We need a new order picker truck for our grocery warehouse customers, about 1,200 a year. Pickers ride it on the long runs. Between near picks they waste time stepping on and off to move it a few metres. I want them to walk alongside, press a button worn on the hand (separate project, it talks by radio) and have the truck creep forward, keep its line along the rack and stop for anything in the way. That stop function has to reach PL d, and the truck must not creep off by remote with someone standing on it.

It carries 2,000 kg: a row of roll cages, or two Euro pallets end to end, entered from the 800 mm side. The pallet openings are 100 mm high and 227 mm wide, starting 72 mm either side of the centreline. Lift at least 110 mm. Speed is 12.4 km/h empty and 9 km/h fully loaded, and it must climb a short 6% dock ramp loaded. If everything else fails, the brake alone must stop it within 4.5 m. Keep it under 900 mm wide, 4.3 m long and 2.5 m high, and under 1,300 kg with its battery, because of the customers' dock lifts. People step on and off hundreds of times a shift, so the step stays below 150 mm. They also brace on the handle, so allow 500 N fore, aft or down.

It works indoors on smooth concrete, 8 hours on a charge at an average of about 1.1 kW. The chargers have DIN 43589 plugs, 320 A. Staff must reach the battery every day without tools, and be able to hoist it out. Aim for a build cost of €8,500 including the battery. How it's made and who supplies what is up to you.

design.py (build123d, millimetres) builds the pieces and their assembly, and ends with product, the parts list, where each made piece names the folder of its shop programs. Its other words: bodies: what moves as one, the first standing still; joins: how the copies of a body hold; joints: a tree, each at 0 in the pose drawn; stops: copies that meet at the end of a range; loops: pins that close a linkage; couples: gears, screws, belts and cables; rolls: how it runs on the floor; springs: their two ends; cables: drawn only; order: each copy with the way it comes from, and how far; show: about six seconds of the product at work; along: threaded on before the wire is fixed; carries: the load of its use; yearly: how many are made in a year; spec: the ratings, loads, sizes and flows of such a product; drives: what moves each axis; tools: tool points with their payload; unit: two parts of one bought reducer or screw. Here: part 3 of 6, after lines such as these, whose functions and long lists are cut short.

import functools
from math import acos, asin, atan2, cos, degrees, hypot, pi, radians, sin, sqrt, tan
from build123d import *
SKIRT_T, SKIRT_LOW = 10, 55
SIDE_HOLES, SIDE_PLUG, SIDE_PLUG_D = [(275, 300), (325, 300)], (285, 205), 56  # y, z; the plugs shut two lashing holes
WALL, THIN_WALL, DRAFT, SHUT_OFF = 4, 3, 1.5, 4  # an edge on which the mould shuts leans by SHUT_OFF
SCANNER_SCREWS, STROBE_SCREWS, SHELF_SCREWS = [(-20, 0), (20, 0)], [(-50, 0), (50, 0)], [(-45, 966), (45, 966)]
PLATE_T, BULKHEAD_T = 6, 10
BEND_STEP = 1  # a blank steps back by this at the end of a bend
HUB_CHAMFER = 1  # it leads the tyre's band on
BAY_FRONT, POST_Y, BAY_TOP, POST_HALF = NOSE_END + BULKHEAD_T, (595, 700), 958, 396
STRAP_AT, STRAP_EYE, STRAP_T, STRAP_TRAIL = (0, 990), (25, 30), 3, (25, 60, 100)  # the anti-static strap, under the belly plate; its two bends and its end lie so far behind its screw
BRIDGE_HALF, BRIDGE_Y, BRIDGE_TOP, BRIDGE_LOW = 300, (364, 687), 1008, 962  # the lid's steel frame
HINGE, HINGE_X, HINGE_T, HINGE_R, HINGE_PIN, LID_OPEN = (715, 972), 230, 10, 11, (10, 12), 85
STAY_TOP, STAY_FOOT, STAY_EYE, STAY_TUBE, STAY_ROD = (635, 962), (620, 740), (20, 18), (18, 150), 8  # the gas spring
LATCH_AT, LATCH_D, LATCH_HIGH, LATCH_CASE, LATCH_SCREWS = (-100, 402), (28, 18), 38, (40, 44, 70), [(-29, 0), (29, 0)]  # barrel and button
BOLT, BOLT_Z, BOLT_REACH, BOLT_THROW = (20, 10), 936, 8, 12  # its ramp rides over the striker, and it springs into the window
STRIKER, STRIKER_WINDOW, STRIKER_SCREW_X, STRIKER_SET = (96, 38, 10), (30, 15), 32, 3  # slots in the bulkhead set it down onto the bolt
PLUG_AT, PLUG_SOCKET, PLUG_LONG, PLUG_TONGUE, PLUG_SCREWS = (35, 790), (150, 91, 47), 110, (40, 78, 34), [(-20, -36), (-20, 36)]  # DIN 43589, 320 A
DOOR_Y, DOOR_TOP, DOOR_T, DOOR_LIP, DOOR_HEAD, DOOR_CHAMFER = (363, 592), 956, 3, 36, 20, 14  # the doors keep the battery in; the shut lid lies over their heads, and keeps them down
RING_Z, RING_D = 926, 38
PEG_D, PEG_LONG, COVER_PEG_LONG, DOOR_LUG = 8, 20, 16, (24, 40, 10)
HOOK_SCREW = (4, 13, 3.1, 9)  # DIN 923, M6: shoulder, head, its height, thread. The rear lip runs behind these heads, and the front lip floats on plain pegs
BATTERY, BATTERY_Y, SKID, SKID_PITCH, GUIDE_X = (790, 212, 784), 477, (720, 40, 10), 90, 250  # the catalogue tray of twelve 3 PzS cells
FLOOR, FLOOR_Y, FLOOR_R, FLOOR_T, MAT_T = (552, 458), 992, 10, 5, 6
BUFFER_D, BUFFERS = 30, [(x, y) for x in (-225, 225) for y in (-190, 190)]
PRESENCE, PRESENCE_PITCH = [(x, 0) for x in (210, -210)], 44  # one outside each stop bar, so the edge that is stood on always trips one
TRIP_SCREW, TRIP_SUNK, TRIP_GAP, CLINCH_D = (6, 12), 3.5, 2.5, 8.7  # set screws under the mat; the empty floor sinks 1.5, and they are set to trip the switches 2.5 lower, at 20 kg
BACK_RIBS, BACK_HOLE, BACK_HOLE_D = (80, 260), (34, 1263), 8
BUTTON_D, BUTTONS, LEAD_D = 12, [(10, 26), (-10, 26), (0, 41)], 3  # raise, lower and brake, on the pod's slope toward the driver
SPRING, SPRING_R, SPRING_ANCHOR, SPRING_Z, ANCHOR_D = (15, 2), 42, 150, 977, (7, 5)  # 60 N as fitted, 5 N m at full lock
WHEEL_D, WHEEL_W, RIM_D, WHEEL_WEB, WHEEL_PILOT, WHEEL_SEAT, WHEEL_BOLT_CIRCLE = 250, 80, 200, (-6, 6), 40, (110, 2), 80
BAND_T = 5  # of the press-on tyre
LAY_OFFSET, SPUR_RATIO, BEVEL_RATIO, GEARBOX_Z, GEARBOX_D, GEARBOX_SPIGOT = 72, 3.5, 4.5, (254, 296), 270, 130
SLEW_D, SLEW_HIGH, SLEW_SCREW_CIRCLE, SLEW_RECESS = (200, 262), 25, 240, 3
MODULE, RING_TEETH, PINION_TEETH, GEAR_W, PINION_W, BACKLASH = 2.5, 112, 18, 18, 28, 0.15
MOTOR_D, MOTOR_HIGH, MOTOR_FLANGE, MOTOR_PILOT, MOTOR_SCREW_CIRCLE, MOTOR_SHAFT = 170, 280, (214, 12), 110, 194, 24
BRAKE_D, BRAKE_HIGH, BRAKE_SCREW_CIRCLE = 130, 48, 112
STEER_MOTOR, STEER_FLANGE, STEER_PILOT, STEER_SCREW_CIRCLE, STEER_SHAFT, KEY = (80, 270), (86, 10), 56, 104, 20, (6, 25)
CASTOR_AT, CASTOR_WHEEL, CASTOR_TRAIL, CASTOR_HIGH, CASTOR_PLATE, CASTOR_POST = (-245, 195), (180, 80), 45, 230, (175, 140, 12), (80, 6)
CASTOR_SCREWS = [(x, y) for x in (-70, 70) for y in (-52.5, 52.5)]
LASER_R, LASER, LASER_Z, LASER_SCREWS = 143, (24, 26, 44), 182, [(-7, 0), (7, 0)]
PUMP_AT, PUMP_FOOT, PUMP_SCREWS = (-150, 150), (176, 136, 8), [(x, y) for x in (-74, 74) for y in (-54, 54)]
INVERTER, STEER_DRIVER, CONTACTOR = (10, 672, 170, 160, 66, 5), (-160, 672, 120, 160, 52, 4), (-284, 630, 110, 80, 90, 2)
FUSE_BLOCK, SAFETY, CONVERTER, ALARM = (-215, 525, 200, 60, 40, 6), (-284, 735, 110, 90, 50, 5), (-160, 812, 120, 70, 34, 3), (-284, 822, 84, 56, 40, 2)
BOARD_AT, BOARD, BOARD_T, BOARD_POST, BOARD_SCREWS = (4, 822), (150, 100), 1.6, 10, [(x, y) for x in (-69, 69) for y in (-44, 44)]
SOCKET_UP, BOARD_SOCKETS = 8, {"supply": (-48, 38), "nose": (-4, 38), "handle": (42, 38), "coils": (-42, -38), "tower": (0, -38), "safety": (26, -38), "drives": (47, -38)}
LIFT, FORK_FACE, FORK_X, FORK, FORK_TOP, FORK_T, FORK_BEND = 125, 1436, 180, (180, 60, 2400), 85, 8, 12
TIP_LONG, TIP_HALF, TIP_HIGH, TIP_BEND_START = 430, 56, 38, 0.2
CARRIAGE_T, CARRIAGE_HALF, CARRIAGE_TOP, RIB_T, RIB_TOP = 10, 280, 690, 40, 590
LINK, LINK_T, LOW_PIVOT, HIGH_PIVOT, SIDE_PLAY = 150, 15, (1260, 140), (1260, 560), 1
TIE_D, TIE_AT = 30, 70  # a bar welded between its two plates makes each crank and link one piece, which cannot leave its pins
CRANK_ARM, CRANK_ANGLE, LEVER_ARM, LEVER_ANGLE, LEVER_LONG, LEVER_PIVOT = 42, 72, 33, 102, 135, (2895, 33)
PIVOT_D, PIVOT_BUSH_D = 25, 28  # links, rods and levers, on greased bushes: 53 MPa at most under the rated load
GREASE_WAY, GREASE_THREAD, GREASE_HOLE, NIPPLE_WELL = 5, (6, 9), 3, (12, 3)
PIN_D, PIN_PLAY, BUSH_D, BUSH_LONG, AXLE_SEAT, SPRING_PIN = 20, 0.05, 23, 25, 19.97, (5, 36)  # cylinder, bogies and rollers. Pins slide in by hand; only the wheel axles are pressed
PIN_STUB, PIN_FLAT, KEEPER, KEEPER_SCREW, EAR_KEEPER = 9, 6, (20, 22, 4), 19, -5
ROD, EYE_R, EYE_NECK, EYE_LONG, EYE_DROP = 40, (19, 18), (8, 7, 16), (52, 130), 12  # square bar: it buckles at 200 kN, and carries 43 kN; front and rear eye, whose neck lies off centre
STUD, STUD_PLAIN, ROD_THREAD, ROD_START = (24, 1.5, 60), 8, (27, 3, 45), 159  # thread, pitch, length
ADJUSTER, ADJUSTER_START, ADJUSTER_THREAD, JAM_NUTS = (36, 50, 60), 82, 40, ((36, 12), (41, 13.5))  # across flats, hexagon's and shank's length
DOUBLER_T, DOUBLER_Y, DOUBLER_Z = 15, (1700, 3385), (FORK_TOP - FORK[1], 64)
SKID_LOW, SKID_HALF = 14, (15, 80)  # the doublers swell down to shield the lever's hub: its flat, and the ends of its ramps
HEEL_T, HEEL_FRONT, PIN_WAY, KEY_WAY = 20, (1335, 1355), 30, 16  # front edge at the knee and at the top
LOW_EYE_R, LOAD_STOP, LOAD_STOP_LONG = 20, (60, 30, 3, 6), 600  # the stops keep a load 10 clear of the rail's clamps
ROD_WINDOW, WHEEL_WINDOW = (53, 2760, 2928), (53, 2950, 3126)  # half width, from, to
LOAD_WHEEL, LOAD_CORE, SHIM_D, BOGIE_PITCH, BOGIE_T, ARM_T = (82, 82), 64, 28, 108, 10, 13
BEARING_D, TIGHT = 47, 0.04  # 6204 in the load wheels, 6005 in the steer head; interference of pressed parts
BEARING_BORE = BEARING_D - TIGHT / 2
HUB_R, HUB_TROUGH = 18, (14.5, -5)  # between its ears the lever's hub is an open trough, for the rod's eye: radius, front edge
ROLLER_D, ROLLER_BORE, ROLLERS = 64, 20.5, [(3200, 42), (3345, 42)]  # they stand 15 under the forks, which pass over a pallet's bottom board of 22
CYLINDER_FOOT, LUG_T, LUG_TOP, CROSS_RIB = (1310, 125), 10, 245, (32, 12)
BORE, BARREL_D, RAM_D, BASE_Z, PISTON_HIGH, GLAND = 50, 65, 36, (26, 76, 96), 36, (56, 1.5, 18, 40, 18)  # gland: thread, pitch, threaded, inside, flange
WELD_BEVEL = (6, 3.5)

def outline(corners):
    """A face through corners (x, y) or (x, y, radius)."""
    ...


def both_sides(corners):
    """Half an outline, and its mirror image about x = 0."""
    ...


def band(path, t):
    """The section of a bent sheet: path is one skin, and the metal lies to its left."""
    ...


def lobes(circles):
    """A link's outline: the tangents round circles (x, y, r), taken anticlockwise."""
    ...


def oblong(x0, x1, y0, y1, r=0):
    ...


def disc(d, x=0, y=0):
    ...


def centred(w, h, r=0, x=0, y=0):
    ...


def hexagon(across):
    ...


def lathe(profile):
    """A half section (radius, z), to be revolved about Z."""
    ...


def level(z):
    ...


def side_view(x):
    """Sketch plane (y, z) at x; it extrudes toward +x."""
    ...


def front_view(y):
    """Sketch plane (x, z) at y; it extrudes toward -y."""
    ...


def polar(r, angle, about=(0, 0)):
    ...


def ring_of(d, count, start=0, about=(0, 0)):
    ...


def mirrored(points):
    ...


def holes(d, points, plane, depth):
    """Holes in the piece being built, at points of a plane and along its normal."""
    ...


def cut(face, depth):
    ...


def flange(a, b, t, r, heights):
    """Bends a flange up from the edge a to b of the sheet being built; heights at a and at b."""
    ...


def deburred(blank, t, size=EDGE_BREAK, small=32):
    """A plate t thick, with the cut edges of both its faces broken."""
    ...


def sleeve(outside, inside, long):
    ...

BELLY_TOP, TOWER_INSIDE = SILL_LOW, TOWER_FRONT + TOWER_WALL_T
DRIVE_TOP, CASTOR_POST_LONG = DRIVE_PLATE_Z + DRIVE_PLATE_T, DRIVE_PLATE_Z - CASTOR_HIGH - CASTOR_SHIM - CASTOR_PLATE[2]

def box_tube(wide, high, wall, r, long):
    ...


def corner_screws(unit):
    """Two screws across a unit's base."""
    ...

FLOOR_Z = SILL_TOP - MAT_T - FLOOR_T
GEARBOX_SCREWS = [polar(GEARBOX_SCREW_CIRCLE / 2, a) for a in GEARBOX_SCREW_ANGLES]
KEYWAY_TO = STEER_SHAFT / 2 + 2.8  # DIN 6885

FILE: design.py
def make_wheel_hub():
    rim, half, bore, (inner, outer), (seat, deep) = RIM_D / 2, WHEEL_W / 2, WHEEL_PILOT / 2 + 0.05, WHEEL_WEB, WHEEL_SEAT
    c = HUB_CHAMFER
    lip = [(rim, half - c), (rim - c, half), (rim - 9 + c, half), (rim - 9, half - c)]
    with BuildPart() as hub:
        revolve(lathe([(bore, inner), (seat / 2, inner), (seat / 2, inner - deep + c / 2), (seat / 2 + c / 2, inner - deep), (rim - 12, inner - deep, 5), *((r, -z) for r, z in lip[::-1]),
                       *lip, (rim - 12, outer + deep, 5), (seat / 2 + c / 2, outer + deep), (seat / 2, outer + deep - c / 2), (seat / 2, outer), (bore, outer)]))
        holes(13.5, ring_of(WHEEL_BOLT_CIRCLE, 5), level(inner), outer - inner)
    return hub.part


def tread(outside, inside, wide, r):
    with BuildPart() as tyre:
        revolve(lathe([(inside / 2, -wide / 2), (outside / 2, -wide / 2, r), (outside / 2, wide / 2, r), (inside / 2, wide / 2)]))
    return tyre.part


def make_drive_tyre():
    return tread(WHEEL_D, RIM_D + 2 * BAND_T, WHEEL_W, 8)


def make_tyre_band():
    # As sold its bore is 0.3 under the hub; it is drawn as pressed on
    return eased_ring(RIM_D + 2 * BAND_T, RIM_D - 2 * TIGHT, WHEEL_W, 0.2, 1.5)


# ======== Lift linkage: the raised pose is worked out from the links
SWING = degrees(asin(LIFT / 2 / LINK))  # the links lie so far above level when raised, and below it when lowered
LOW_EYE, HIGH_EYE = (polar(LINK, -SWING, pivot) for pivot in (LOW_PIVOT, HIGH_PIVOT))
CYLINDER_EYE = HIGH_EYE  # on one axis, so that one bar reams the ribs and the ram's lugs through the heel plates
CRANK_PIN = polar(CRANK_ARM, 180 + CRANK_ANGLE, (LINK, 0))
LEVER_PIN = polar(LEVER_ARM, LEVER_ANGLE)
LEVER_LOWERED, LEVER_RAISED = (degrees(asin((LOAD_WHEEL[0] / 2 - LEVER_PIVOT[1] - up) / LEVER_LONG)) for up in (0, LIFT))


def raised(point):
    return point[0], point[1] + LIFT


def apart(a, b):
    return hypot(b[0] - a[0], b[1] - a[1])


def heading(a, b):
    return degrees(atan2(b[1] - a[1], b[0] - a[0]))


ROD_FRONT = polar(CRANK_ARM, SWING + 180 + CRANK_ANGLE, raised(LOW_EYE))
ROD_REAR = polar(LEVER_ARM, LEVER_RAISED + LEVER_ANGLE, raised(LEVER_PIVOT))
ROD_SPAN = sqrt(apart(ROD_FRONT, ROD_REAR) ** 2 - EYE_DROP ** 2)
ROD_SLOPE = heading(ROD_FRONT, ROD_REAR) - degrees(atan2(EYE_DROP, ROD_SPAN))
ROD_LONG = round(ROD_SPAN - ROD_START - EYE_LONG[1])
ROD_SEAT = ROD_SPAN - EYE_LONG[1] - ROD_LONG  # where the thread is set
BOGIE_AT = polar(LEVER_LONG, LEVER_RAISED, raised(LEVER_PIVOT))
CYLINDER_LONG = apart(CYLINDER_FOOT, raised(CYLINDER_EYE))
STROKE = round(CYLINDER_LONG - apart(CYLINDER_FOOT, CYLINDER_EYE), 1)
LINK_INSIDE = RIB_T / 2 + SIDE_PLAY
LINK_GRIP, CYLINDER_GRIP = 2 * (LINK_INSIDE + LINK_T), RAM_D + SIDE_PLAY + 2 * LUG_T
FORK_INSIDE = FORK[0] / 2 - FORK_T
BOGIE_INSIDE = LOAD_WHEEL[1] / 2 + SIDE_PLAY
ARM_INSIDE = BOGIE_INSIDE + BOGIE_T + SIDE_PLAY
BOGIE_GRIP = 2 * (ARM_INSIDE + ARM_T)
HUB_HALF = FORK_INSIDE - DOUBLER_T - SIDE_PLAY
FORK_PINS = [(LEVER_PIVOT, PIVOT_D), *((at, PIN_D) for at in ROLLERS)]
LOAD_FACE, CRANK_KEEPER = FORK_FACE + LOAD_STOP[1], heading(CRANK_PIN, (0, 0))


def keeper_screw(pin_at, angle, d=PIN_D):
    return polar(KEEPER_SCREW + (d - PIN_D) / 2, angle, pin_at)


def carriage_blank():
    """With a notch for each fork."""
    roof, low = FORK_TOP - FORK_T, FORK_TOP - FORK[1]
    with BuildPart() as plate:
        extrude(outline(both_sides([(FORK_X - FORK_INSIDE, low), (FORK_X - FORK_INSIDE, roof, FORK_BEND), (FORK_X + FORK_INSIDE, roof, FORK_BEND), (FORK_X + FORK_INSIDE, low),
                                    (CARRIAGE_HALF, low), (CARRIAGE_HALF, CARRIAGE_TOP, 40)])), amount=CARRIAGE_T)
    return plate.part


def make_carriage():
    return deburred(carriage_blank(), CARRIAGE_T)


def make_carriage_rib():
    """The crank pulls its lower pin forward with 53 kN, so the metal stands ahead of that eye; the rod's eye swings under it."""
    (y, z), back, keel = LOW_EYE, FORK_FACE - CARRIAGE_T, polar(LOW_EYE_R / cos(radians(37)), 273, LOW_EYE)
    toe, heel = polar(45, 146, keel), polar(30, 40, keel)
    with BuildPart() as rib:
        extrude(outline([(*toe, 20), (*keel, LOW_EYE_R), (*heel, 4), (back, heel[1]), (back, RIB_TOP), (y - 24, RIB_TOP, 4), (y - 24, z + 130, 200), (toe[0], z + 40, 60)]), amount=RIB_T)
        holes(PIVOT_BUSH_D, [LOW_EYE, HIGH_EYE], Plane.XY, RIB_T)
    return rib.part


def make_load_stop():
    return box_tube(*LOAD_STOP, LOAD_STOP_LONG)


def make_ram_lug():
    (y, z), back = CYLINDER_EYE, FORK_FACE - CARRIAGE_T
    with BuildPart() as lug:
        extrude(outline([(y - 24, z - 20, 18), (back, z - 45), (back, z + 85), (back - 12, z + 85), (y - 24, z + 32, 18)]), amount=LUG_T)
        holes(PIN_D, [CYLINDER_EYE], Plane.XY, LUG_T)
        holes(6, [keeper_screw(CYLINDER_EYE, 90)], Plane.XY, LUG_T)
    return lug.part


def heel_plate_blank():
    """It carries a fork's bending past the carriage; the reamer, the link pins, their keepers' screws and the grease gun go in through its holes."""
    (knee, top), (low, high), back = HEEL_FRONT, DOUBLER_Z, FORK_FACE - CARRIAGE_T
    with BuildPart() as plate:
        extrude(outline([(knee, low, 30), (DOUBLER_Y[0], low), (DOUBLER_Y[0], high), (back, high), (back, RIB_TOP), (top, RIB_TOP, 4), (knee, 130, 200)]), amount=HEEL_T)
        cut([lobes([(*eye, PIN_WAY / 2), (*keeper_screw(eye, SWING + 180, PIVOT_D), KEY_WAY / 2)]) for eye in (LOW_EYE, HIGH_EYE)], HEEL_T)
    return plate.part


def make_heel_plate():
    return deburred(heel_plate_blank(), HEEL_T)


FORK_END = LOAD_FACE + FORK[2] - TIP_LONG


def fork_blank():
    half, low, r = FORK[0] / 2, FORK_TOP - FORK[1], FORK_BEND + FORK_T
    with BuildPart() as fork:
        extrude(front_view(FORK_END) * band(both_sides([(half, low), (half, FORK_TOP, r)]), FORK_T), amount=FORK_END - FORK_FACE)
        cut([level(FORK_TOP - FORK_T) * oblong(-w, w, y0, y1, 14) for w, y0, y1 in (ROD_WINDOW, WHEEL_WINDOW)], FORK_T)
        cut([side_view(-half) * outline([(y - d / 2 - 23, 0), (y + d / 2 + 6, 0), (y + d / 2 + 6, z + d / 2 + 3, 12), (y - d / 2 - 23, z + d / 2 + 3, 8)]) for (y, z), d in FORK_PINS], 2 * half)  # room for the pins and their keepers
    return fork.part


def make_fork():
    return deburred(fork_blank(), FORK_T)


def fork_tip_blank():
    """Upside down: its top lies on z = 0. Its flanges reach to a weld's root gap from the fork's, so the seam runs all round."""
    r = FORK_BEND + FORK_T
    wide, narrow, end = FORK[0] / 2 - r, TIP_HALF - r, TIP_LONG - 60
    taper = (wide - narrow) / (end - TIP_BEND_START)
    with BuildPart() as tip:
        extrude(outline(both_sides([(wide - TIP_BEND_START / taper, 0), (wide, TIP_BEND_START), (narrow, end), (narrow - BEND_STEP, end - BEND_STEP * taper), (narrow - 4, TIP_LONG, 28)])), amount=FORK_T)
        flange((wide, TIP_BEND_START), (narrow, end), FORK_T, FORK_BEND, (FORK[1], TIP_HIGH))
        flange((-narrow, end), (-wide, TIP_BEND_START), FORK_T, FORK_BEND, (TIP_HIGH, FORK[1]))
    return tip.part


def make_fork_tip():
    return deburred(fork_tip_blank(), FORK_T)


def doubler_blank():
    (start, end), (low, high), (flat, ramp), y = DOUBLER_Y, DOUBLER_Z, SKID_HALF, LEVER_PIVOT[0]
    with BuildPart() as doubler:
        extrude(outline([(start, low), (y - ramp, low, 60), (y - flat, SKID_LOW, 60), (y + flat, SKID_LOW, 60), (y + ramp, low, 60), (end - 20, low, 20), (end, low + 8), (end, high), (start, high)]), amount=DOUBLER_T)
        for at, d in FORK_PINS:
            holes(d, [at], Plane.XY, DOUBLER_T)
            holes(6, [keeper_screw(at, 180, d)], Plane.XY, DOUBLER_T)
    return doubler.part


def make_doubler():
    return deburred(doubler_blank(), DOUBLER_T)


def link_plate(circles, keepers):
    with BuildPart() as plate:
        extrude(lobes(circles), amount=LINK_T)
        holes(PIVOT_D, [c[:2] for c in circles], Plane.XY, LINK_T)
        holes(6, [keeper_screw(c, angle, PIVOT_D) for c, angle in zip(circles, keepers)], Plane.XY, LINK_T)
    return plate.part


def make_crank_plate():
    return link_plate([(0, 0, 21), (*CRANK_PIN, 21), (LINK, 0, 23)], (0, CRANK_KEEPER, 180))


def make_link_plate():
    return link_plate([(0, 0, 21), (LINK, 0, 21)], (0, 180))


def make_link_tie():
    with BuildPart() as tie:
        extrude(disc(TIE_D), amount=2 * LINK_INSIDE)
    return tie.part


def pin_blank(d, start, end):
    """With a lead-in at each end."""
    r = (d - PIN_PLAY) / 2
    return turned([(0, start), (r - 0.8, start), (r, start + 2), (r, end - 2), (r - 0.8, end), (0, end)])


def pin(d, grip, ways=()):
    """The keeper lies under z = 0, on the side of +x. Each grease way leads from a nipple's seat to the middle of a bush."""
    with BuildPart() as piece:
        add(pin_blank(d, -PIN_STUB, grip + 2))
        cut(level(0.2) * oblong(PIN_FLAT + (d - PIN_D) / 2, d, -d, d), -KEEPER[2] - 0.4)
        for mouth, bush in ways:
            (tapped, long), r, deep, inward = GREASE_THREAD, GREASE_WAY / 2, abs(bush - mouth) + GREASE_HOLE, 1 if bush > mouth else -1
            section = [(0, 0), (tapped / 2, 0), (tapped / 2, long), (r, long), (r, deep), (0, deep + r / tan(radians(59)))]
            revolve(lathe([(x, mouth + inward * z) for x, z in section]), mode=Mode.SUBTRACT)
            holes(GREASE_HOLE, [(0, bush)], front_view(d), 2 * d)
    return piece.part


LINK_WAYS, ROD_WAYS = [(-PIN_STUB, LINK_GRIP / 2)], [(LINK_GRIP + 2, LINK_GRIP / 2)]
LEVER_WAYS = [(NIPPLE_WELL[1] - PIN_STUB, FORK_INSIDE - HUB_HALF + RIB_T / 2), (2 * FORK_INSIDE + 2, FORK_INSIDE + HUB_HALF - RIB_T / 2)]


def make_keeper():
    long, wide, thick = KEEPER
    with BuildPart() as keeper:
        extrude(oblong(PIN_FLAT + 0.2, PIN_FLAT + long + 1, -wide / 2, wide / 2, 2), amount=thick)
        holes(6.6, [(KEEPER_SCREW, 0)], Plane.XY, thick)
    return keeper.part


def make_link_pin():
    return pin(PIVOT_D, LINK_GRIP, LINK_WAYS)


def make_rod_pin():
    """Its nipple is at the plain end, where the fork has room for it."""
    return pin(PIVOT_D, LINK_GRIP, ROD_WAYS)


def make_lever_pin():
    """Both nipples lie within the fork's width."""
    with BuildPart() as piece:
        add(pin(PIVOT_D, 2 * FORK_INSIDE, LEVER_WAYS))
        holes(NIPPLE_WELL[0], [(0, 0)], level(-PIN_STUB), NIPPLE_WELL[1])
    return piece.part


def make_cylinder_pin():
    return pin(PIN_D, CYLINDER_GRIP)


def make_fork_pin():
    return pin(PIN_D, 2 * FORK_INSIDE)


def make_bogie_pin():
    """It lies flush in the lever's arms; a spring pin holds it."""
    with BuildPart() as piece:
        add(pin_blank(PIN_D, 0, BOGIE_GRIP))
        holes(SPRING_PIN[0] + 0.1, [(0, ARM_T / 2)], front_view(PIN_D), 2 * PIN_D)
    return piece.part


def make_front_eye():
    n, long, seat = EYE_NECK[0], EYE_LONG[0], STUD[0] / 2 + 3
    half = [(0, n), (long - 16, n, 12), (long - 4, seat), (long, seat)]
    with BuildPart() as eye:
        extrude([disc(2 * EYE_R[0]), outline([*half, *((p[0], -p[1], *p[2:]) for p in half[::-1])])], amount=RIB_T)
        holes(PIVOT_BUSH_D, [(0, 0)], Plane.XY, RIB_T)
    return eye.part


def make_rear_eye():
    """Cranked down, so that the rod stays under the fork's roof."""
    (under, over), long, top, low = EYE_NECK[1:], EYE_LONG[1], ROD / 2 - EYE_DROP, -ROD / 2 - EYE_DROP
    with BuildPart() as eye:
        extrude([disc(2 * EYE_R[1]), outline([(0, over), (-80, over, 60), (-long, top), (-long, low), (15 - long, low, 30), (-48, -under, 40), (0, -under)])], amount=RIB_T)
        holes(PIVOT_BUSH_D, [(0, 0)], Plane.XY, RIB_T)
    return eye.part


def make_rod_stud():
    d, pitch, long = STUD
    return turned([(0, 0), (d / 2, 0), (d / 2, long - pitch), (d / 2 - pitch, long), (0, long)])


def tapped_end(d, pitch, deep):
    """Half section of a blind thread at z = 0."""
    core = (d - pitch) / 2
    return lathe([(0, 0), (d / 2, 0), (d / 2, deep), (core, deep), (core, deep + 2 * pitch), (0, deep + 2 * pitch + core / tan(radians(59)))])


def adjuster_blank():
    (flats, hexagon_long, shank), (d, pitch, _) = ADJUSTER, ROD_THREAD
    with BuildPart() as adjuster:
        extrude(hexagon(flats), amount=hexagon_long)
        revolve(lathe([(0, hexagon_long), (d / 2, hexagon_long), (d / 2, hexagon_long + shank - 2), (d / 2 - 2, hexagon_long + shank), (0, hexagon_long + shank)]))
    return adjuster.part


def make_rod_adjuster():
    """A differential screw, reached from under the fork with the rod pinned: a turn moves the rod by 1.5 and the fork's tip by 6, two and a half turns each way."""
    with BuildPart() as adjuster:
        add(adjuster_blank())
        revolve(tapped_end(*STUD[:2], ADJUSTER_THREAD), mode=Mode.SUBTRACT)
    return adjuster.part


def make_push_rod():
    with BuildPart() as rod:
        extrude(centred(ROD, ROD), amount=ROD_LONG)
        revolve(tapped_end(*ROD_THREAD), mode=Mode.SUBTRACT)
    return rod.part


SPRING_PIN_AT, LEVER_BORE = (ARM_INSIDE + ARM_T / 2, LEVER_LONG), PIVOT_BUSH_D - 0.5


def hub_trough():
    """Side view of the room for the rod's eye and the pivot pin."""
    r, edge = HUB_TROUGH
    return outline([(-3 * HUB_R, -HUB_R), (-r - 9, -HUB_R), (-r, edge), (-r + 4, -r, 10), (r, -r, r - 0.5), (r, 4 * HUB_R), (-3 * HUB_R, 4 * HUB_R)])


def lever_casting():
    """Pivot on the x axis, bogie toward +y."""
    r = HUB_R
    with BuildPart() as lever:
        extrude(side_view(-HUB_HALF) * lobes([(-4, 0, r), (4, 0, r)]), amount=2 * HUB_HALF)
        extrude(side_view(-LINK_INSIDE) * lobes([(-7, 0, r), (16, 0, r)]), amount=2 * LINK_INSIDE)
        cut(side_view(-LINK_INSIDE) * hub_trough(), 2 * LINK_INSIDE)
        for side in (1, -1):
            extrude(side_view(side * ARM_INSIDE) * lobes([(0, 0, r), (LEVER_LONG, 0, r), (30, 4, 20)]), amount=side * ARM_T)
            extrude(side_view(side * LINK_INSIDE) * lobes([(-7, 0, r), (16, 0, r), (15, 30, 11), (*LEVER_PIN, r)]), amount=side * LINK_T)
    return lever.part

def make_wheel_lever():
    with BuildPart() as lever:
        add(lever_casting())
        holes(LEVER_BORE, [(0, 0)], side_view(-HUB_HALF), 2 * HUB_HALF)
        for side in (1, -1):  # the bushes stop on the shoulders of their seats
            holes(PIVOT_BUSH_D, [(0, 0)], side_view(side * HUB_HALF), -side * RIB_T)
        holes(PIVOT_D, [LEVER_PIN], side_view(-HUB_HALF), 2 * HUB_HALF)
        holes(PIN_D, [(LEVER_LONG, 0)], side_view(-HUB_HALF), 2 * HUB_HALF)
        holes(6, [keeper_screw(LEVER_PIN, EAR_KEEPER, PIVOT_D)], side_view(-HUB_HALF), 2 * HUB_HALF)
        holes(SPRING_PIN[0], [SPRING_PIN_AT], level(-20), 40)
    return lever.part


def make_bogie_plate():
    with BuildPart() as plate:
        extrude(lobes([(-BOGIE_PITCH / 2, 0, 19), (BOGIE_PITCH / 2, 0, 19)]), amount=BOGIE_T)
        holes(BUSH_D, [(0, 0)], Plane.XY, BOGIE_T)
        holes(AXLE_SEAT, mirrored([(BOGIE_PITCH / 2, 0)]), Plane.XY, BOGIE_T)
    return plate.part


BEARING_SEAT = LOAD_WHEEL[1] / 2 - 14  # 6204 bearings


def make_wheel_axle():
    end, r = BOGIE_INSIDE + BOGIE_T, PIN_D / 2
    half = [(0, end), (r - 0.5, end), (r, end - 0.5), (r, BEARING_SEAT), (r + 3, BEARING_SEAT)]
    with BuildPart() as axle:
        revolve(lathe([*half, *((x, -z) for x, z in half[::-1])]))
    return axle.part


def make_wheel_core():
    end, seat = LOAD_WHEEL[1] / 2, BEARING_BORE / 2
    half = [(LOAD_CORE / 2, end), (seat + 0.5, end), (seat, end - 0.5), (seat, BEARING_SEAT), (seat - 3, BEARING_SEAT)]
    with BuildPart() as core:
        revolve(lathe([*half, *((x, -z) for x, z in half[::-1])]))
    return core.part


def make_wheel_shim():
    """DIN 988: it holds a bearing's inner ring on the axle's shoulder, and the wheel off the bogie plate."""
    return sleeve(SHIM_D, PIN_D + 2 * PIN_PLAY, SIDE_PLAY)


def make_load_tyre():
    return tread(LOAD_WHEEL[0], LOAD_CORE, LOAD_WHEEL[1], 3)


def make_fork_roller():
    half = [(ROLLER_BORE / 2, HUB_HALF), (ROLLER_D / 2 - 2, HUB_HALF), (ROLLER_D / 2, HUB_HALF - 2)]
    with BuildPart() as roller:
        revolve(lathe([*half, *((x, -z) for x, z in half[::-1])]))
    return roller.part


# ======== Lift cylinder, along z from its lower pin
PISTON_Z = BASE_Z[2] + STROKE
GLAND_Z = PISTON_Z + PISTON_HIGH
BARREL_LONG = GLAND_Z + GLAND[3] - BASE_Z[1]
RAM_LONG = CYLINDER_LONG - GLAND_Z
PORT_Z, PORT_SPOT, PORT_DEPTH, OIL_WAY = 38, 2, 13, 8
SEAL_GROOVE, RING_GROOVE, WIPER = (42, 8, 17), (45.2, 4, 8), (44, 7)  # diameter, from, to
PISTON_STUD, RELIEF, GLAND_NECK, SPANNER_HOLES = (16, 24), 3, 53.4, [(0, 28), (0, -28)]
OIL_POCKET, LEAD_IN = (44, 1.5), (8, 54.4)
AIR_GROOVE, BREATHER_Z = (3, 1), GLAND[3] + 5.5


def base_blank():
    (low, high, top), (pocket, deep), (bevel, wide) = BASE_Z, OIL_POCKET, WELD_BEVEL
    with BuildPart() as base:
        revolve(lathe([(0, -20), (RAM_D / 2 - 2, -20), (RAM_D / 2, -18), (RAM_D / 2, low), (BARREL_D / 2, low), (BARREL_D / 2, high - wide), (BARREL_D / 2 - bevel, high), (BORE / 2 - 0.05, high), (BORE / 2 - 0.05, top),
                       (pocket / 2, top), (pocket / 2, top - deep), (OIL_WAY / 2, top - deep), (OIL_WAY / 2, PORT_Z - 5), (0, PORT_Z - 5 - OIL_WAY / 2 / tan(radians(59)))]))
    return base.part


def make_cylinder_base():
    with BuildPart() as base:
        add(base_blank())
        holes(BUSH_D, [(0, 0)], side_view(-RAM_D), 2 * RAM_D)
        holes(22, [(0, PORT_Z)], front_view(-BARREL_D / 2), -PORT_SPOT)
        holes(14, [(0, PORT_Z)], front_view(-BARREL_D / 2), -PORT_SPOT - PORT_DEPTH)  # ISO 9974 port, M14 x 1.5
        holes(12.5, [(0, PORT_Z)], front_view(-BARREL_D / 2), -PORT_SPOT - PORT_DEPTH - 3)
        holes(6, [(0, PORT_Z)], front_view(-BARREL_D / 2), -BARREL_D / 2)
    return base.part


def make_barrel():
    thread, end, (lead, mouth), (bevel, wide) = GLAND[0], BARREL_LONG - GLAND[2], LEAD_IN, WELD_BEVEL
    with BuildPart() as barrel:
        revolve(lathe([(BORE / 2, 0), (BARREL_D / 2 - bevel, 0), (BARREL_D / 2, wide), (BARREL_D / 2, BARREL_LONG), (thread / 2, BARREL_LONG), (thread / 2, end), (thread / 2 + 0.2, end), (thread / 2 + 0.2, end - RELIEF),
                       (mouth / 2, end - RELIEF), (BORE / 2, end - RELIEF - lead)]))
    return barrel.part


def make_gland():
    thread, _, threaded, inside, flange_t = GLAND
    r, bore, (groove, start, end) = BORE / 2 - 0.04, RAM_D / 2 + 0.04, RING_GROOVE
    top = inside + flange_t
    with BuildPart() as gland:
        revolve(lathe([(bore, 0), (r - 0.6, 0), (r, 0.6), (r, start), (groove / 2, start), (groove / 2, end), (r, end), (r, inside - threaded), (thread / 2 - 1, inside - threaded), (thread / 2, inside - threaded + 1), (thread / 2, inside - RELIEF),
                       (GLAND_NECK / 2, inside - RELIEF), (GLAND_NECK / 2, inside), (BARREL_D / 2, inside), (BARREL_D / 2, top), (WIPER[0] / 2, top), (WIPER[0] / 2, top - WIPER[1]), (bore, top - WIPER[1])]))
        holes(5, SPANNER_HOLES, level(top), -6)
        cut(oblong(0, RAM_D / 2 + AIR_GROOVE[1], -AIR_GROOVE[0] / 2, AIR_GROOVE[0] / 2), top)
        holes(5, [(0, BREATHER_Z)], side_view(0), BARREL_D)
    return gland.part


def make_piston():
    r, (groove, start, end), (stud, long) = BORE / 2 - 0.04, SEAL_GROOVE, PISTON_STUD
    with BuildPart() as piston:
        revolve(lathe([(0, 0), (r - 1, 0), (r, 1), (r, start), (groove / 2, start), (groove / 2, end), (r, end), (r, PISTON_HIGH), (stud / 2 - 1.4, PISTON_HIGH), (stud / 2 - 1.4, PISTON_HIGH + 4),
                       (stud / 2, PISTON_HIGH + 4), (stud / 2, PISTON_HIGH + long - 1.5), (stud / 2 - 1.5, PISTON_HIGH + long), (0, PISTON_HIGH + long)]))
    return piston.part


def ram_blank():
    r, (stud, long) = RAM_D / 2, PISTON_STUD
    with BuildPart() as ram:
        revolve(lathe([(stud / 2, 0), (r - 0.8, 0), (r, 3), (r, RAM_LONG + 18), (r - 2, RAM_LONG + 20), (0, RAM_LONG + 20), (0, long + 10 + 7 / tan(radians(59))), (7, long + 10), (7, long + 4), (stud / 2, long + 4)]))
    return ram.part


def make_ram():
    with BuildPart() as ram:
        add(ram_blank())
        holes(BUSH_D, [(0, RAM_LONG)], side_view(-RAM_D), 2 * RAM_D)
    return ram.part


# ======== Standard parts
def turned(profile):
    with BuildPart() as piece:
        revolve(lathe(profile))
    return piece.part


def eased_ring(outside, inside, long, outer, inner):
    """With chamfers on its outer and inner edges."""
    half = [(inside / 2, inner), (inside / 2 + inner, 0), (outside / 2 - outer, 0), (outside / 2, outer)]
    return turned([*half, *((r, long - z) for r, z in half[::-1])])


def socket_screw(d, long, head, key):
    with BuildPart() as screw:
        revolve(lathe([(0, -long), (0.42 * d, -long), (d / 2, 0.08 * d - long), *head]))
        cut(level(head[-1][1]) * hexagon(key), -0.45 * d)
    return screw.part


CAP_HEADS = {3: (5.5, 2.5), 4: (7, 3), 5: (8.5, 4), 6: (10, 5), 8: (13, 6), 10: (16, 8), 12: (18, 10)}  # head, key
BUTTON_HEADS = {4: (7.6, 2.2, 2.5), 5: (9.5, 2.75, 3), 6: (10.5, 3.3, 4)}  # head, height, key
HEX_HEADS, CAPTIVE_WASHER = {6: (10, 4), 12: (18, 7.5)}, (18, 1.6)


@functools.cache
def make_cap_screw(d, long):
    head, key = CAP_HEADS[d]
    return socket_screw(d, long, [(d / 2, 0), (head / 2, 0), (head / 2, 0.9 * d), (head / 2 - 0.1 * d, d), (0, d)], key)


@functools.cache
def make_button_screw(d, long):
    head, high, key = BUTTON_HEADS[d]
    return socket_screw(d, long, [(d / 2, 0), (head / 2, 0), (head / 2, 0.3 * high), (0.38 * head, 0.72 * high), (0.24 * head, high), (0, high)], key)


@functools.cache
def make_washer_screw():
    """M6 with a captive washer."""
    (washer, thick), (head, high, key) = CAPTIVE_WASHER, BUTTON_HEADS[6]
    return socket_screw(6, 12 - thick, [(3, 0), (washer / 2, 0), (washer / 2, thick), (head / 2, thick), (0.38 * head, thick + 0.72 * high), (0.24 * head, thick + high), (0, thick + high)], key)


def make_countersunk_screw(d, long):
    return socket_screw(d, long, [(d / 2, -0.62 * d), (1.12 * d, 0), (0, 0)], d / 2 + 1)


def make_hex_bolt(d, long):
    across, high = HEX_HEADS[d]
    with BuildPart() as bolt:
        revolve(lathe([(0, -long), (d / 2 - 0.6, -long), (d / 2, 0.6 - long), (d / 2, 0), (0, 0)]))
        extrude(hexagon(across), amount=high)
    return bolt.part


@functools.cache
def make_tapping_screw(d, long):
    return turned([(0, -long), (0.1 * d, -long), (d / 2, 0.8 * d - long), (d / 2, 0), (0.95 * d, 0), (0.95 * d, 0.48 * d), (0.62 * d, 0.83 * d), (0, 0.83 * d)])


def make_nut(d, across, high):
    with BuildPart() as nut:
        extrude(hexagon(across), amount=high)
        holes(d, [(0, 0)], Plane.XY, high)
    return nut.part


def make_set_screw(d, long):
    return socket_screw(d, long, [(d / 2, 0), (0, 0)], d / 2)


def make_clinch_nut():
    return turned([(3, -0.9), (CLINCH_D / 2, -0.9), (CLINCH_D / 2, 0), (5.5, 0), (5.5, 4), (3, 4)])


def make_dowel(d, long):
    return turned([(0, 0), (0.4 * d, 0), (d / 2, 0.1 * d), (d / 2, long - 0.1 * d), (0.4 * d, long), (0, long)])


def make_spring_pin():
    d, long = SPRING_PIN
    return eased_ring(d + TIGHT, d - 2, long, 0.5, 0.1)


def make_bush(long):
    return eased_ring(BUSH_D + TIGHT, PIN_D, long, 0.5, 0.3)


def make_pivot_bush():
    return eased_ring(PIVOT_BUSH_D + TIGHT, PIVOT_D, RIB_T, 0.5, 0.3)


NIPPLE_THREAD = 6


def make_grease_nipple():
    """DIN 3405 A; it screws in along -z."""
    with BuildPart() as nipple:
        extrude(disc(GREASE_THREAD[0]), amount=-NIPPLE_THREAD)
        extrude(hexagon(7), amount=NIPPLE_WELL[1])
        revolve(lathe([(0, -NIPPLE_THREAD), (1, -NIPPLE_THREAD), (1, 1.5), (2.5, NIPPLE_WELL[1]), (0, NIPPLE_WELL[1])]), mode=Mode.SUBTRACT)
    return nipple.part


def make_angled_nipple():
    """DIN 3405 C; its cup looks along +x."""
    with BuildPart() as nipple:
        extrude(disc(GREASE_THREAD[0]), amount=-NIPPLE_THREAD)
        extrude(centred(9, 9, 1), amount=11)
        extrude(side_view(0) * disc(7, 0, 6.5), amount=9)
        holes(2, [(0, 0)], level(-NIPPLE_THREAD), NIPPLE_THREAD + 8)
        holes(2, [(0, 6.5)], side_view(0), 9)
    return nipple.part


def make_inner_ring(bore, shoulder, wide):
    return eased_ring(shoulder, bore, wide, 0.2, 0.6)


def make_outer_ring(shoulder, outside, wide):
    return eased_ring(outside, shoulder + 0.1, wide, 0.6, 0.2)


def make_key():
    with BuildPart() as key:
        extrude(side_view(KEYWAY_TO - 0.3 - KEY[0]) * centred(KEY[0], KEY[1], KEY[0] / 2 - 0.01), amount=KEY[0])
    return key.part


def make_o_ring(bore, cord):
    with BuildPart() as ring:
        Torus((bore + cord) / 2, cord / 2)
    return ring.part


def make_standoff():
    with BuildPart() as post:
        extrude(hexagon(5.5), amount=BOARD_POST)
        extrude(disc(3), amount=-6)
        holes(3, [(0, 0)], level(BOARD_POST), -7)
    return post.part


# ======== Bought units
AXLE_Z = WHEEL_D / 2
INPUT_D = 2 * LAY_OFFSET / (1 + SPUR_RATIO)
OUTPUT_FLANGE = (-20, WHEEL_WEB[0])


def make_gearbox():
    """Its origin is on the floor, on the steering axis."""
    low, top = GEARBOX_Z
    with BuildPart() as case:
        extrude(level(low) * disc(GEARBOX_D), amount=top - low)
        extrude(level(top) * disc(GEARBOX_SPIGOT), amount=30)
        extrude(level(AXLE_Z) * oblong(-108, -46, -42, 42, 14), amount=low - AXLE_Z)
        extrude(side_view(-112) * disc(156, 0, AXLE_Z), amount=68)
        extrude(side_view(-44) * disc(88, 0, AXLE_Z), amount=44 + OUTPUT_FLANGE[0] - 1)
        holes(INPUT_D * SPUR_RATIO + 6, [(-LAY_OFFSET, 0)], level(low + 7), 26)
        holes(INPUT_D + 0.1, [(0, 0)], level(low + 7), 72)
        holes(28.1, [(-LAY_OFFSET, 0)], level(178), low - 171)
        holes(142, [(0, AXLE_Z)], side_view(-102), 48)
        holes(WHEEL_PILOT + 0.1, [(0, AXLE_Z)], side_view(-106), 90)
        holes(10, GEARBOX_SCREWS, level(top), -22)
    return case.part


def make_input_pinion():
    return turned([(0, GEARBOX_Z[0] + 10), (INPUT_D / 2, GEARBOX_Z[0] + 10), (INPUT_D / 2, 340), (MOTOR_SHAFT / 2, 340), (MOTOR_SHAFT / 2, 316), (0, 316)])


def make_layshaft():
    r, z = INPUT_D * SPUR_RATIO / 2 - 0.2, GEARBOX_Z[0] + 10
    return turned([(0, 181), (12, 181), (14, 192), (14, z), (r, z), (r, z + 20), (0, z + 20)])


def make_wheel_shaft():
    """With the crown wheel and the wheel flange; along z."""
    r, (back, face) = WHEEL_PILOT / 2, OUTPUT_FLANGE
    with BuildPart() as shaft:
        revolve(lathe([(0, -105.5), (r, -105.5), (r, -99), (68, -99), (68, -86.5), (r, -86.5), (r, back), (52, back), (52, face), (r, face), (r, WHEEL_WEB[1]), (0, WHEEL_WEB[1])]))
        holes(12, ring_of(WHEEL_BOLT_CIRCLE, 5), level(back), face - back)
    return shaft.part


def make_slewing_inner():
    bore, r = GEARBOX_SPIGOT / 2 + 0.05, SLEW_D[0] / 2 - 0.05
    with BuildPart() as ring:
        revolve(lathe([(bore, 0), (r, 0), (r, 9), (r + 5, 14.5), (r, 20), (r, SLEW_HIGH), (bore, SLEW_HIGH)]))
        holes(11, GEARBOX_SCREWS, Plane.XY, SLEW_HIGH)
        holes(18, GEARBOX_SCREWS, level(SLEW_HIGH), -11)
    return ring.part


def make_slewing_outer():
    r, rim = SLEW_D[0] / 2, SLEW_D[1] / 2
    with BuildPart() as ring:
        revolve(lathe([(r, 0), (rim, 0), (rim, SLEW_HIGH), (r, SLEW_HIGH), (r, 16.05), (r + 5.05, 10.5), (r, 4.95)]))
        holes(10, ring_of(SLEW_SCREW_CIRCLE, 8, 22.5), Plane.XY, SLEW_HIGH)
    return ring.part


def make_motor_stator():
    r, (flange_d, flange_t) = MOTOR_D / 2, MOTOR_FLANGE
    ribs = [p for z in range(50, 230, 20) for p in ((r - 5, z), (r, z + 2), (r, z + 10), (r - 5, z + 12))]
    with BuildPart() as motor:
        revolve(lathe([(12.55, -8), (MOTOR_PILOT / 2 - 0.05, -8), (MOTOR_PILOT / 2 - 0.05, 0), (flange_d / 2, 0), (flange_d / 2, flange_t), (r - 5, flange_t), *ribs, (r - 5, MOTOR_HIGH),
                       (12.55, MOTOR_HIGH), (12.55, 220), (50.5, 220), (50.5, 60), (12.55, 60)]))
        extrude(level(232) * oblong(-45, 45, 60, r + 22, 4), amount=36)  # terminal block
        holes(9, ring_of(MOTOR_SCREW_CIRCLE, 4, 45), Plane.XY, flange_t)
        holes(6, ring_of(BRAKE_SCREW_CIRCLE, 3, 30), level(MOTOR_HIGH), -16)
    return motor.part


def make_motor_rotor():
    return turned([(0, 316 - DRIVE_TOP), (MOTOR_SHAFT / 2, 316 - DRIVE_TOP), (MOTOR_SHAFT / 2, -20), (12.5, -20), (12.5, 60.2), (50, 62), (50, 218), (12.5, 219.8), (12.5, MOTOR_HIGH + 30), (0, MOTOR_HIGH + 30)])


def make_brake():
    with BuildPart() as brake:
        revolve(lathe([(21, 0), (BRAKE_D / 2, 0), (BRAKE_D / 2, BRAKE_HIGH), (21, BRAKE_HIGH), (21, 14.2), (47, 14.2), (47, 5.8), (21, 5.8)]))
        holes(6.6, ring_of(BRAKE_SCREW_CIRCLE, 3, 30), Plane.XY, BRAKE_HIGH)
    return brake.part


def make_brake_disc():
    return turned([(12.5, 2), (20, 2), (20, 6), (45, 6), (45, 14), (20, 14), (20, 24), (12.5, 24)])


PINION_Z = GEARBOX_Z[1] + (GEAR_W - PINION_W) / 2 - DRIVE_TOP


def make_steer_motor():
    d, high = STEER_MOTOR
    with BuildPart() as motor:
        extrude(centred(STEER_FLANGE[0], STEER_FLANGE[0], 5), amount=STEER_FLANGE[1])
        revolve(lathe([(13.05, -16), (STEER_PILOT / 2 - 0.05, -16), (STEER_PILOT / 2 - 0.05, 0), (d / 2, 0), (d / 2, 95), (d / 2 - 2, 97), (d / 2 - 2, high - 30), (30, high - 30), (30, high), (0, high), (0, 30.1), (13.05, 30.1)]))
        holes(26.1, [(0, 0)], Plane.XY, 30.1)
        holes(6.6, ring_of(STEER_SCREW_CIRCLE, 4, 45), Plane.XY, STEER_FLANGE[1])
    return motor.part


def make_steer_shaft():
    with BuildPart() as shaft:
        revolve(lathe([(3, PINION_Z + 0.3), (STEER_SHAFT / 2, PINION_Z + 0.3), (STEER_SHAFT / 2, PINION_Z + PINION_W), (13, PINION_Z + PINION_W), (13, 30), (0, 30), (0, PINION_Z + 16), (3, PINION_Z + 16)]))
        add(make_key().moved(Pos(0, 0, PINION_Z + PINION_W / 2)), mode=Mode.SUBTRACT)
    return shaft.part


def make_proximity_switch():
    """M12 x 1; it senses at z = 0."""
    return turned([(0, 0), (5.3, 0), (5.3, 4), (6, 4), (6, 56), (4.5, 56), (4.5, 66), (0, 66)])


def make_castor_plate():
    with BuildPart() as plate:
        extrude(centred(*CASTOR_PLATE[:2], 10), amount=-10)
        revolve(lathe([(0, -10), (46, -10), (46, -20), (12, -20), (12, -32.2), (18, -32.2), (18, -38), (0, -38)]))
        holes(13.5, CASTOR_SCREWS, Plane.XY, -10)
    return plate.part


def make_castor_fork():
    axle, inside = (CASTOR_TRAIL, CASTOR_WHEEL[0] / 2 - CASTOR_HIGH), CASTOR_WHEEL[1] / 2 + 0.5
    with BuildPart() as fork:
        extrude(level(-32) * disc(92), amount=11.9)
        holes(24.1, [(0, 0)], level(-32), 12)
        for side in (1, -1):
            extrude(side_view(side * inside) * outline([(-28, -30), (axle[0] - 22, axle[1] - 18, 14), (axle[0] + 22, axle[1] - 18, 14), (30, -30)]), amount=side * 7)
        extrude(side_view(-inside) * disc(20, *axle), amount=2 * inside)
    return fork.part


def make_castor_wheel():
    r, half = CASTOR_WHEEL[0] / 2, CASTOR_WHEEL[1] / 2
    side = [(10.05, half), (22, half), (24, 8), (r - 20, 8), (r - 18, half), (r, half, 8)]
    return turned([*side, *((p[0], -p[1], *p[2:]) for p in side[::-1])])


def make_point_laser():
    with BuildPart() as laser:
        extrude(centred(*LASER[:2], 3), amount=LASER[2])
        holes(12, [(0, LASER[2] - 14)], front_view(LASER[1] / 2), 1)
        holes(4, LASER_SCREWS, Plane.XY, 9)
    return laser.part


PUMP_PORT = (40, 71, 220)


def make_pump_unit():
    with BuildPart() as pump:
        extrude(centred(*PUMP_FOOT[:2], 10), amount=PUMP_FOOT[2])
        extrude(disc(120), amount=190)  # tank
        extrude(level(190) * centred(120, 110, 4), amount=60)  # valve block
        revolve(lathe([(0, 250), (57, 250), (57, 420, 10), (30, 420), (30, 440), (0, 440)]))  # motor and its relay
        extrude(side_view(-60) * disc(36, 0, 220), amount=-50)  # lowering valve
        extrude(front_view(PUMP_PORT[1]) * disc(18, PUMP_PORT[0], PUMP_PORT[2]), amount=18)
        holes(9, PUMP_SCREWS, Plane.XY, PUMP_FOOT[2])
    return pump.part


def make_hose_elbow():
    """Screws in along -z; the hose leaves along -x."""
    with BuildPart() as elbow:
        extrude(disc(14), amount=-11)
        extrude(centred(17, 17, 3), amount=18)
        extrude(side_view(-30) * disc(12, 0, 10), amount=24)
        holes(6, [(0, 0)], level(-11), 22)
        holes(6, [(0, 10)], side_view(-30), 30)
    return elbow.part


def make_breather():
    with BuildPart() as breather:
        extrude(disc(5), amount=-5)
        extrude(hexagon(8), amount=6)
        holes(2.5, [(0, 0)], level(-5), 11)
    return breather.part


def studs(unit):
    wide, high, _, count = unit[2:]
    return [((wide - 36) * ((k + 0.5) / count - 0.5), high / 2 - 14) for k in range(count)]


def make_panel_unit(unit):
    wide, high, deep = unit[2:5]
    with BuildPart() as case:
        extrude(centred(wide, high, 4), amount=5)
        extrude(centred(wide - 32, high - 4, 6), amount=deep - 8)
        extrude([disc(12, *at) for at in studs(unit)], amount=deep)
        if unit in (INVERTER, STEER_DRIVER, SAFETY):  # keyed signal socket
            extrude(centred(56, 20, 4, 0, SOCKET_UP), amount=deep)
        holes(5.5, corner_screws(unit), Plane.XY, 5)
    return case.part


BATTERY_POLES, CELL_PITCH, CELL_DROP = [(355, 55), (355, -55)], 65, 24


def make_battery():
    long, wide, high = BATTERY
    cells, top = [(k - 5.5) * CELL_PITCH for k in range(12)], level(high - CELL_DROP)
    with BuildPart() as battery:
        extrude(centred(long, wide, 5), amount=high)
        cut(top * centred(long - 10, wide - 10), CELL_DROP)
        holes(18, mirrored([(60, high - 14)]), side_view(-long), 2 * long)  # lifting eyes
        extrude([top * disc(28, x, 0) for x in cells], amount=16)
        extrude([top * centred(CELL_PITCH + 24, 24, 11, x + CELL_PITCH / 2, 55 if k % 2 else -55) for k, x in enumerate(cells[:-2])], amount=12)
        extrude([top * disc(24, *at) for at in BATTERY_POLES], amount=CELL_DROP + 2)
    return battery.part


def plug_tongue(grow):
    """Its section, in the socket's mouth."""
    return side_view(PLUG_SOCKET[0] / 2) * centred(PLUG_TONGUE[1] + grow, PLUG_TONGUE[2] + grow, 6, 0, PLUG_SOCKET[2] / 2)


def make_battery_socket():
    with BuildPart() as socket:
        extrude(centred(*PLUG_SOCKET[:2], 3), amount=PLUG_SOCKET[2])
        cut(plug_tongue(0), -PLUG_TONGUE[0] - 1)
        holes(6.6, PLUG_SCREWS, Plane.XY, PLUG_SOCKET[2])
        holes(12, PLUG_SCREWS, level(PLUG_SOCKET[2]), -13)
    return socket.part


def make_battery_plug():
    """It pulls out along +x, by its bail."""
    (long, wide, deep), end = PLUG_SOCKET, PLUG_SOCKET[0] / 2 + PLUG_LONG
    with BuildPart() as plug:
        extrude(level(1) * oblong(long / 2, end, -wide / 2, wide / 2, 3), amount=deep - 1)
        extrude(plug_tongue(TIGHT), amount=-PLUG_TONGUE[0])
        extrude(level(deep) * band([(end - 60, -wide / 2 + 3), (end + 20, -wide / 2 + 3, 10), (end + 20, wide / 2 - 3, 10), (end - 60, wide / 2 - 3)], 8), amount=10)
    return plug.part


def barbed(d, t):
    """The outside of a snap-in part, from under its flange down through a hole d in plate t thick."""
    r = d / 2
    return [(r - 0.1, 0), (r - 0.1, -t - 0.1), (r + 0.45, -t - 0.1), (r - 0.2, -t - 1.4), (r - 1.6, -t - 1.4)]


def make_finger_ring():
    r = RING_D / 2
    return turned([*barbed(RING_D, DOOR_T), (r - 1.6, 1), (r - 0.6, 2), (r + 3, 2), (r + 4, 0)])


def make_skirt_plug():
    r = SIDE_PLUG_D / 2
    return turned([*barbed(SIDE_PLUG_D, SKIRT_T), (r - 1.6, -1), (0, -1), (0, 1), (r + 1, 1), (r + 2, 0)])


def make_dome_plug():
    r = BACK_HOLE_D / 2
    return turned([*barbed(BACK_HOLE_D, WALL), (r - 1.6, 0), (0, 0), (0, 3), (r + 3, 2.5, 2), (r + 3, 0)])


def make_hook_screw():
    (shoulder, head, high, long), r = HOOK_SCREW, PEG_D / 2
    with BuildPart() as screw:
        revolve(lathe([(0, -shoulder - long), (2.5, -shoulder - long), (3, 0.5 - shoulder - long), (3, -shoulder), (r, -shoulder), (r, 0), (head / 2, 0), (head / 2, high, 0.8), (0, high)]))
        cut(level(high) * centred(1.6, 2 * head), -1.6)
    return screw.part


def make_shoulder_screw(long):
    """ISO 7379: shoulder 10, thread M8 x 13."""
    r = HINGE_PIN[0] / 2 - 0.02
    return socket_screw(8, long + 13, [(4, -long), (r, -long), (r, 0), (8, 0), (8, 6.2), (7.2, 7), (0, 7)], 5)


STAY_LONG = apart(STAY_FOOT, STAY_TOP)
STAY_STROKE = round(apart(STAY_FOOT, polar(apart(HINGE, STAY_TOP), heading(HINGE, STAY_TOP) - LID_OPEN, HINGE)) - STAY_LONG, 1)
STAY_GLAND = STAY_LONG - STAY_EYE[0] - STAY_TUBE[1] + 10


def stay_eye(z):
    """An end fitting, in the piece being built."""
    extrude(side_view(0) * disc(STAY_EYE[0], 0, z), amount=STAY_EYE[1] / 2, both=True)
    holes(HINGE_PIN[0] + 0.05, [(0, z)], side_view(-STAY_EYE[1]), 2 * STAY_EYE[1])


def make_stay_rod():
    """Along z from its eye; the piston meets the tube's end when the lid is open."""
    r, piston, z = STAY_ROD / 2, STAY_TUBE[0] / 2 - 2.05, STAY_GLAND + STAY_STROKE
    with BuildPart() as rod:
        revolve(lathe([(0, 7), (r, 7), (r, z), (piston, z), (piston, z + 10), (0, z + 10)]))
        stay_eye(0)
    return rod.part


def make_stay_tube():
    r, rod, end = STAY_TUBE[0] / 2, STAY_ROD / 2 + 0.05, STAY_LONG - STAY_EYE[0]
    with BuildPart() as tube:
        revolve(lathe([(rod, STAY_GLAND - 10), (r, STAY_GLAND - 10), (r, end), (rod, end), (rod, STAY_LONG - 7), (0, STAY_LONG - 7), (0, end - 4), (r - 2, end - 4), (r - 2, STAY_GLAND), (rod, STAY_GLAND)]))
        stay_eye(STAY_LONG)
    return tube.part


BOLT_TIP, BOLT_LOW, LATCH_EAR = BAY_FRONT + STRIKER[2] - BOLT_REACH - LATCH_AT[1], BOLT_Z - BRIDGE_TOP + PLATE_T, 6


def make_latch_housing():
    """It hangs under the bridge, on z = 0. Its button draws the bolt back, and its switch closes only when the bolt is home in the striker."""
    (wide, long, deep), (barrel, button), top = LATCH_CASE, LATCH_D, PLATE_T + LATCH_HIGH
    with BuildPart() as case:
        extrude(centred(wide, long, 3), amount=-deep)
        extrude(lobes([(*at, 9) for at in LATCH_SCREWS]), amount=-LATCH_EAR)
        revolve(lathe([(0, 0), (barrel / 2, 0), (barrel / 2, top, 1), (button / 2 + 1, top), (button / 2 + 1, top - 2), (button / 2, top - 2), (button / 2, top), (0, top)]))
        holes(6.6, LATCH_SCREWS, Plane.XY, -LATCH_EAR)
        cut([level(BOLT_LOW - 0.1) * oblong(-BOLT[0] / 2 - by, BOLT[0] / 2 + by, y0, y1) for by, y0, y1 in ((0.1, -long, 0), (3.1, -6, BOLT_THROW))], BOLT[1] + 0.2)
    return case.part


def make_latch_bolt():
    wide, high = BOLT
    with BuildPart() as bolt:
        extrude(side_view(-wide / 2) * outline([(BOLT_TIP + high - 1, BOLT_LOW), (0, BOLT_LOW), (0, BOLT_LOW + high), (BOLT_TIP, BOLT_LOW + high), (BOLT_TIP, BOLT_LOW + high - 1)]), amount=wide)
        extrude(level(BOLT_LOW) * oblong(-wide / 2 - 3, wide / 2 + 3, -6, 0), amount=high)
    return bolt.part


def make_spring_anchor(long):
    """It screws in along -z; its groove lies so far from the seat."""
    r, groove = ANCHOR_D[0] / 2, ANCHOR_D[1] / 2
    with BuildPart() as post:
        revolve(lathe([(0, -6), (3, -6), (3, 0), (r, 0), (r, long - 1.2), (groove, long - 1.2), (groove, long + 1.2), (r, long + 1.2), (r, long + 4), (0, long + 4)]))
        extrude(hexagon(10), amount=2)
    return post.part


def make_handle_button():
    r = BUTTON_D / 2
    return turned([(0, -16), (r, -16), (r, 0), (r + 1, 0), (r + 1, 2), (r - 1.5, 2), (r - 1.5, 3.5), (0, 4)])


BUFFER_HIGH, TRIP_TOP = FLOOR_Z - BELLY_TOP, FLOOR_Z + FLOOR_T - TRIP_SUNK
PLUNGER_HIGH = TRIP_TOP - TRIP_SCREW[1] - TRIP_GAP - BELLY_TOP


def make_floor_buffer():
    r = BUFFER_D / 2
    return turned([(0, -8), (4, -8), (4, 0), (r, 0), (r, 4), (r - 4, BUFFER_HIGH / 2), (r, BUFFER_HIGH - 4), (r, BUFFER_HIGH), (3, BUFFER_HIGH), (3, BUFFER_HIGH - 14), (0, BUFFER_HIGH - 14)])


def make_presence_switch():
    with BuildPart() as switch:
        extrude(centred(PRESENCE_PITCH + 14, 22, 4), amount=4)
        extrude(centred(28, 22, 2), amount=PLUNGER_HIGH - 11)
        extrude(disc(12), amount=PLUNGER_HIGH)
        holes(5.5, ring_of(PRESENCE_PITCH, 2), Plane.XY, 4)
    return switch.part


def make_static_strap():
    """Its crimped eye; the limp rubber is one of the cables."""
    with BuildPart() as eye:
        extrude(centred(*STRAP_EYE, 3), amount=STRAP_T)
        holes(6.6, [(0, 0)], Plane.XY, STRAP_T)
    return eye.part


def make_scanner():
    with BuildPart() as scanner:
        extrude(centred(60, 60, 10), amount=54)
        holes(5, SCANNER_SCREWS, Plane.XY, 10)
    return scanner.part


def make_scanner_window():
    return turned([(0, 54), (25, 54), (28, 84), (26, 87), (0, 87)])
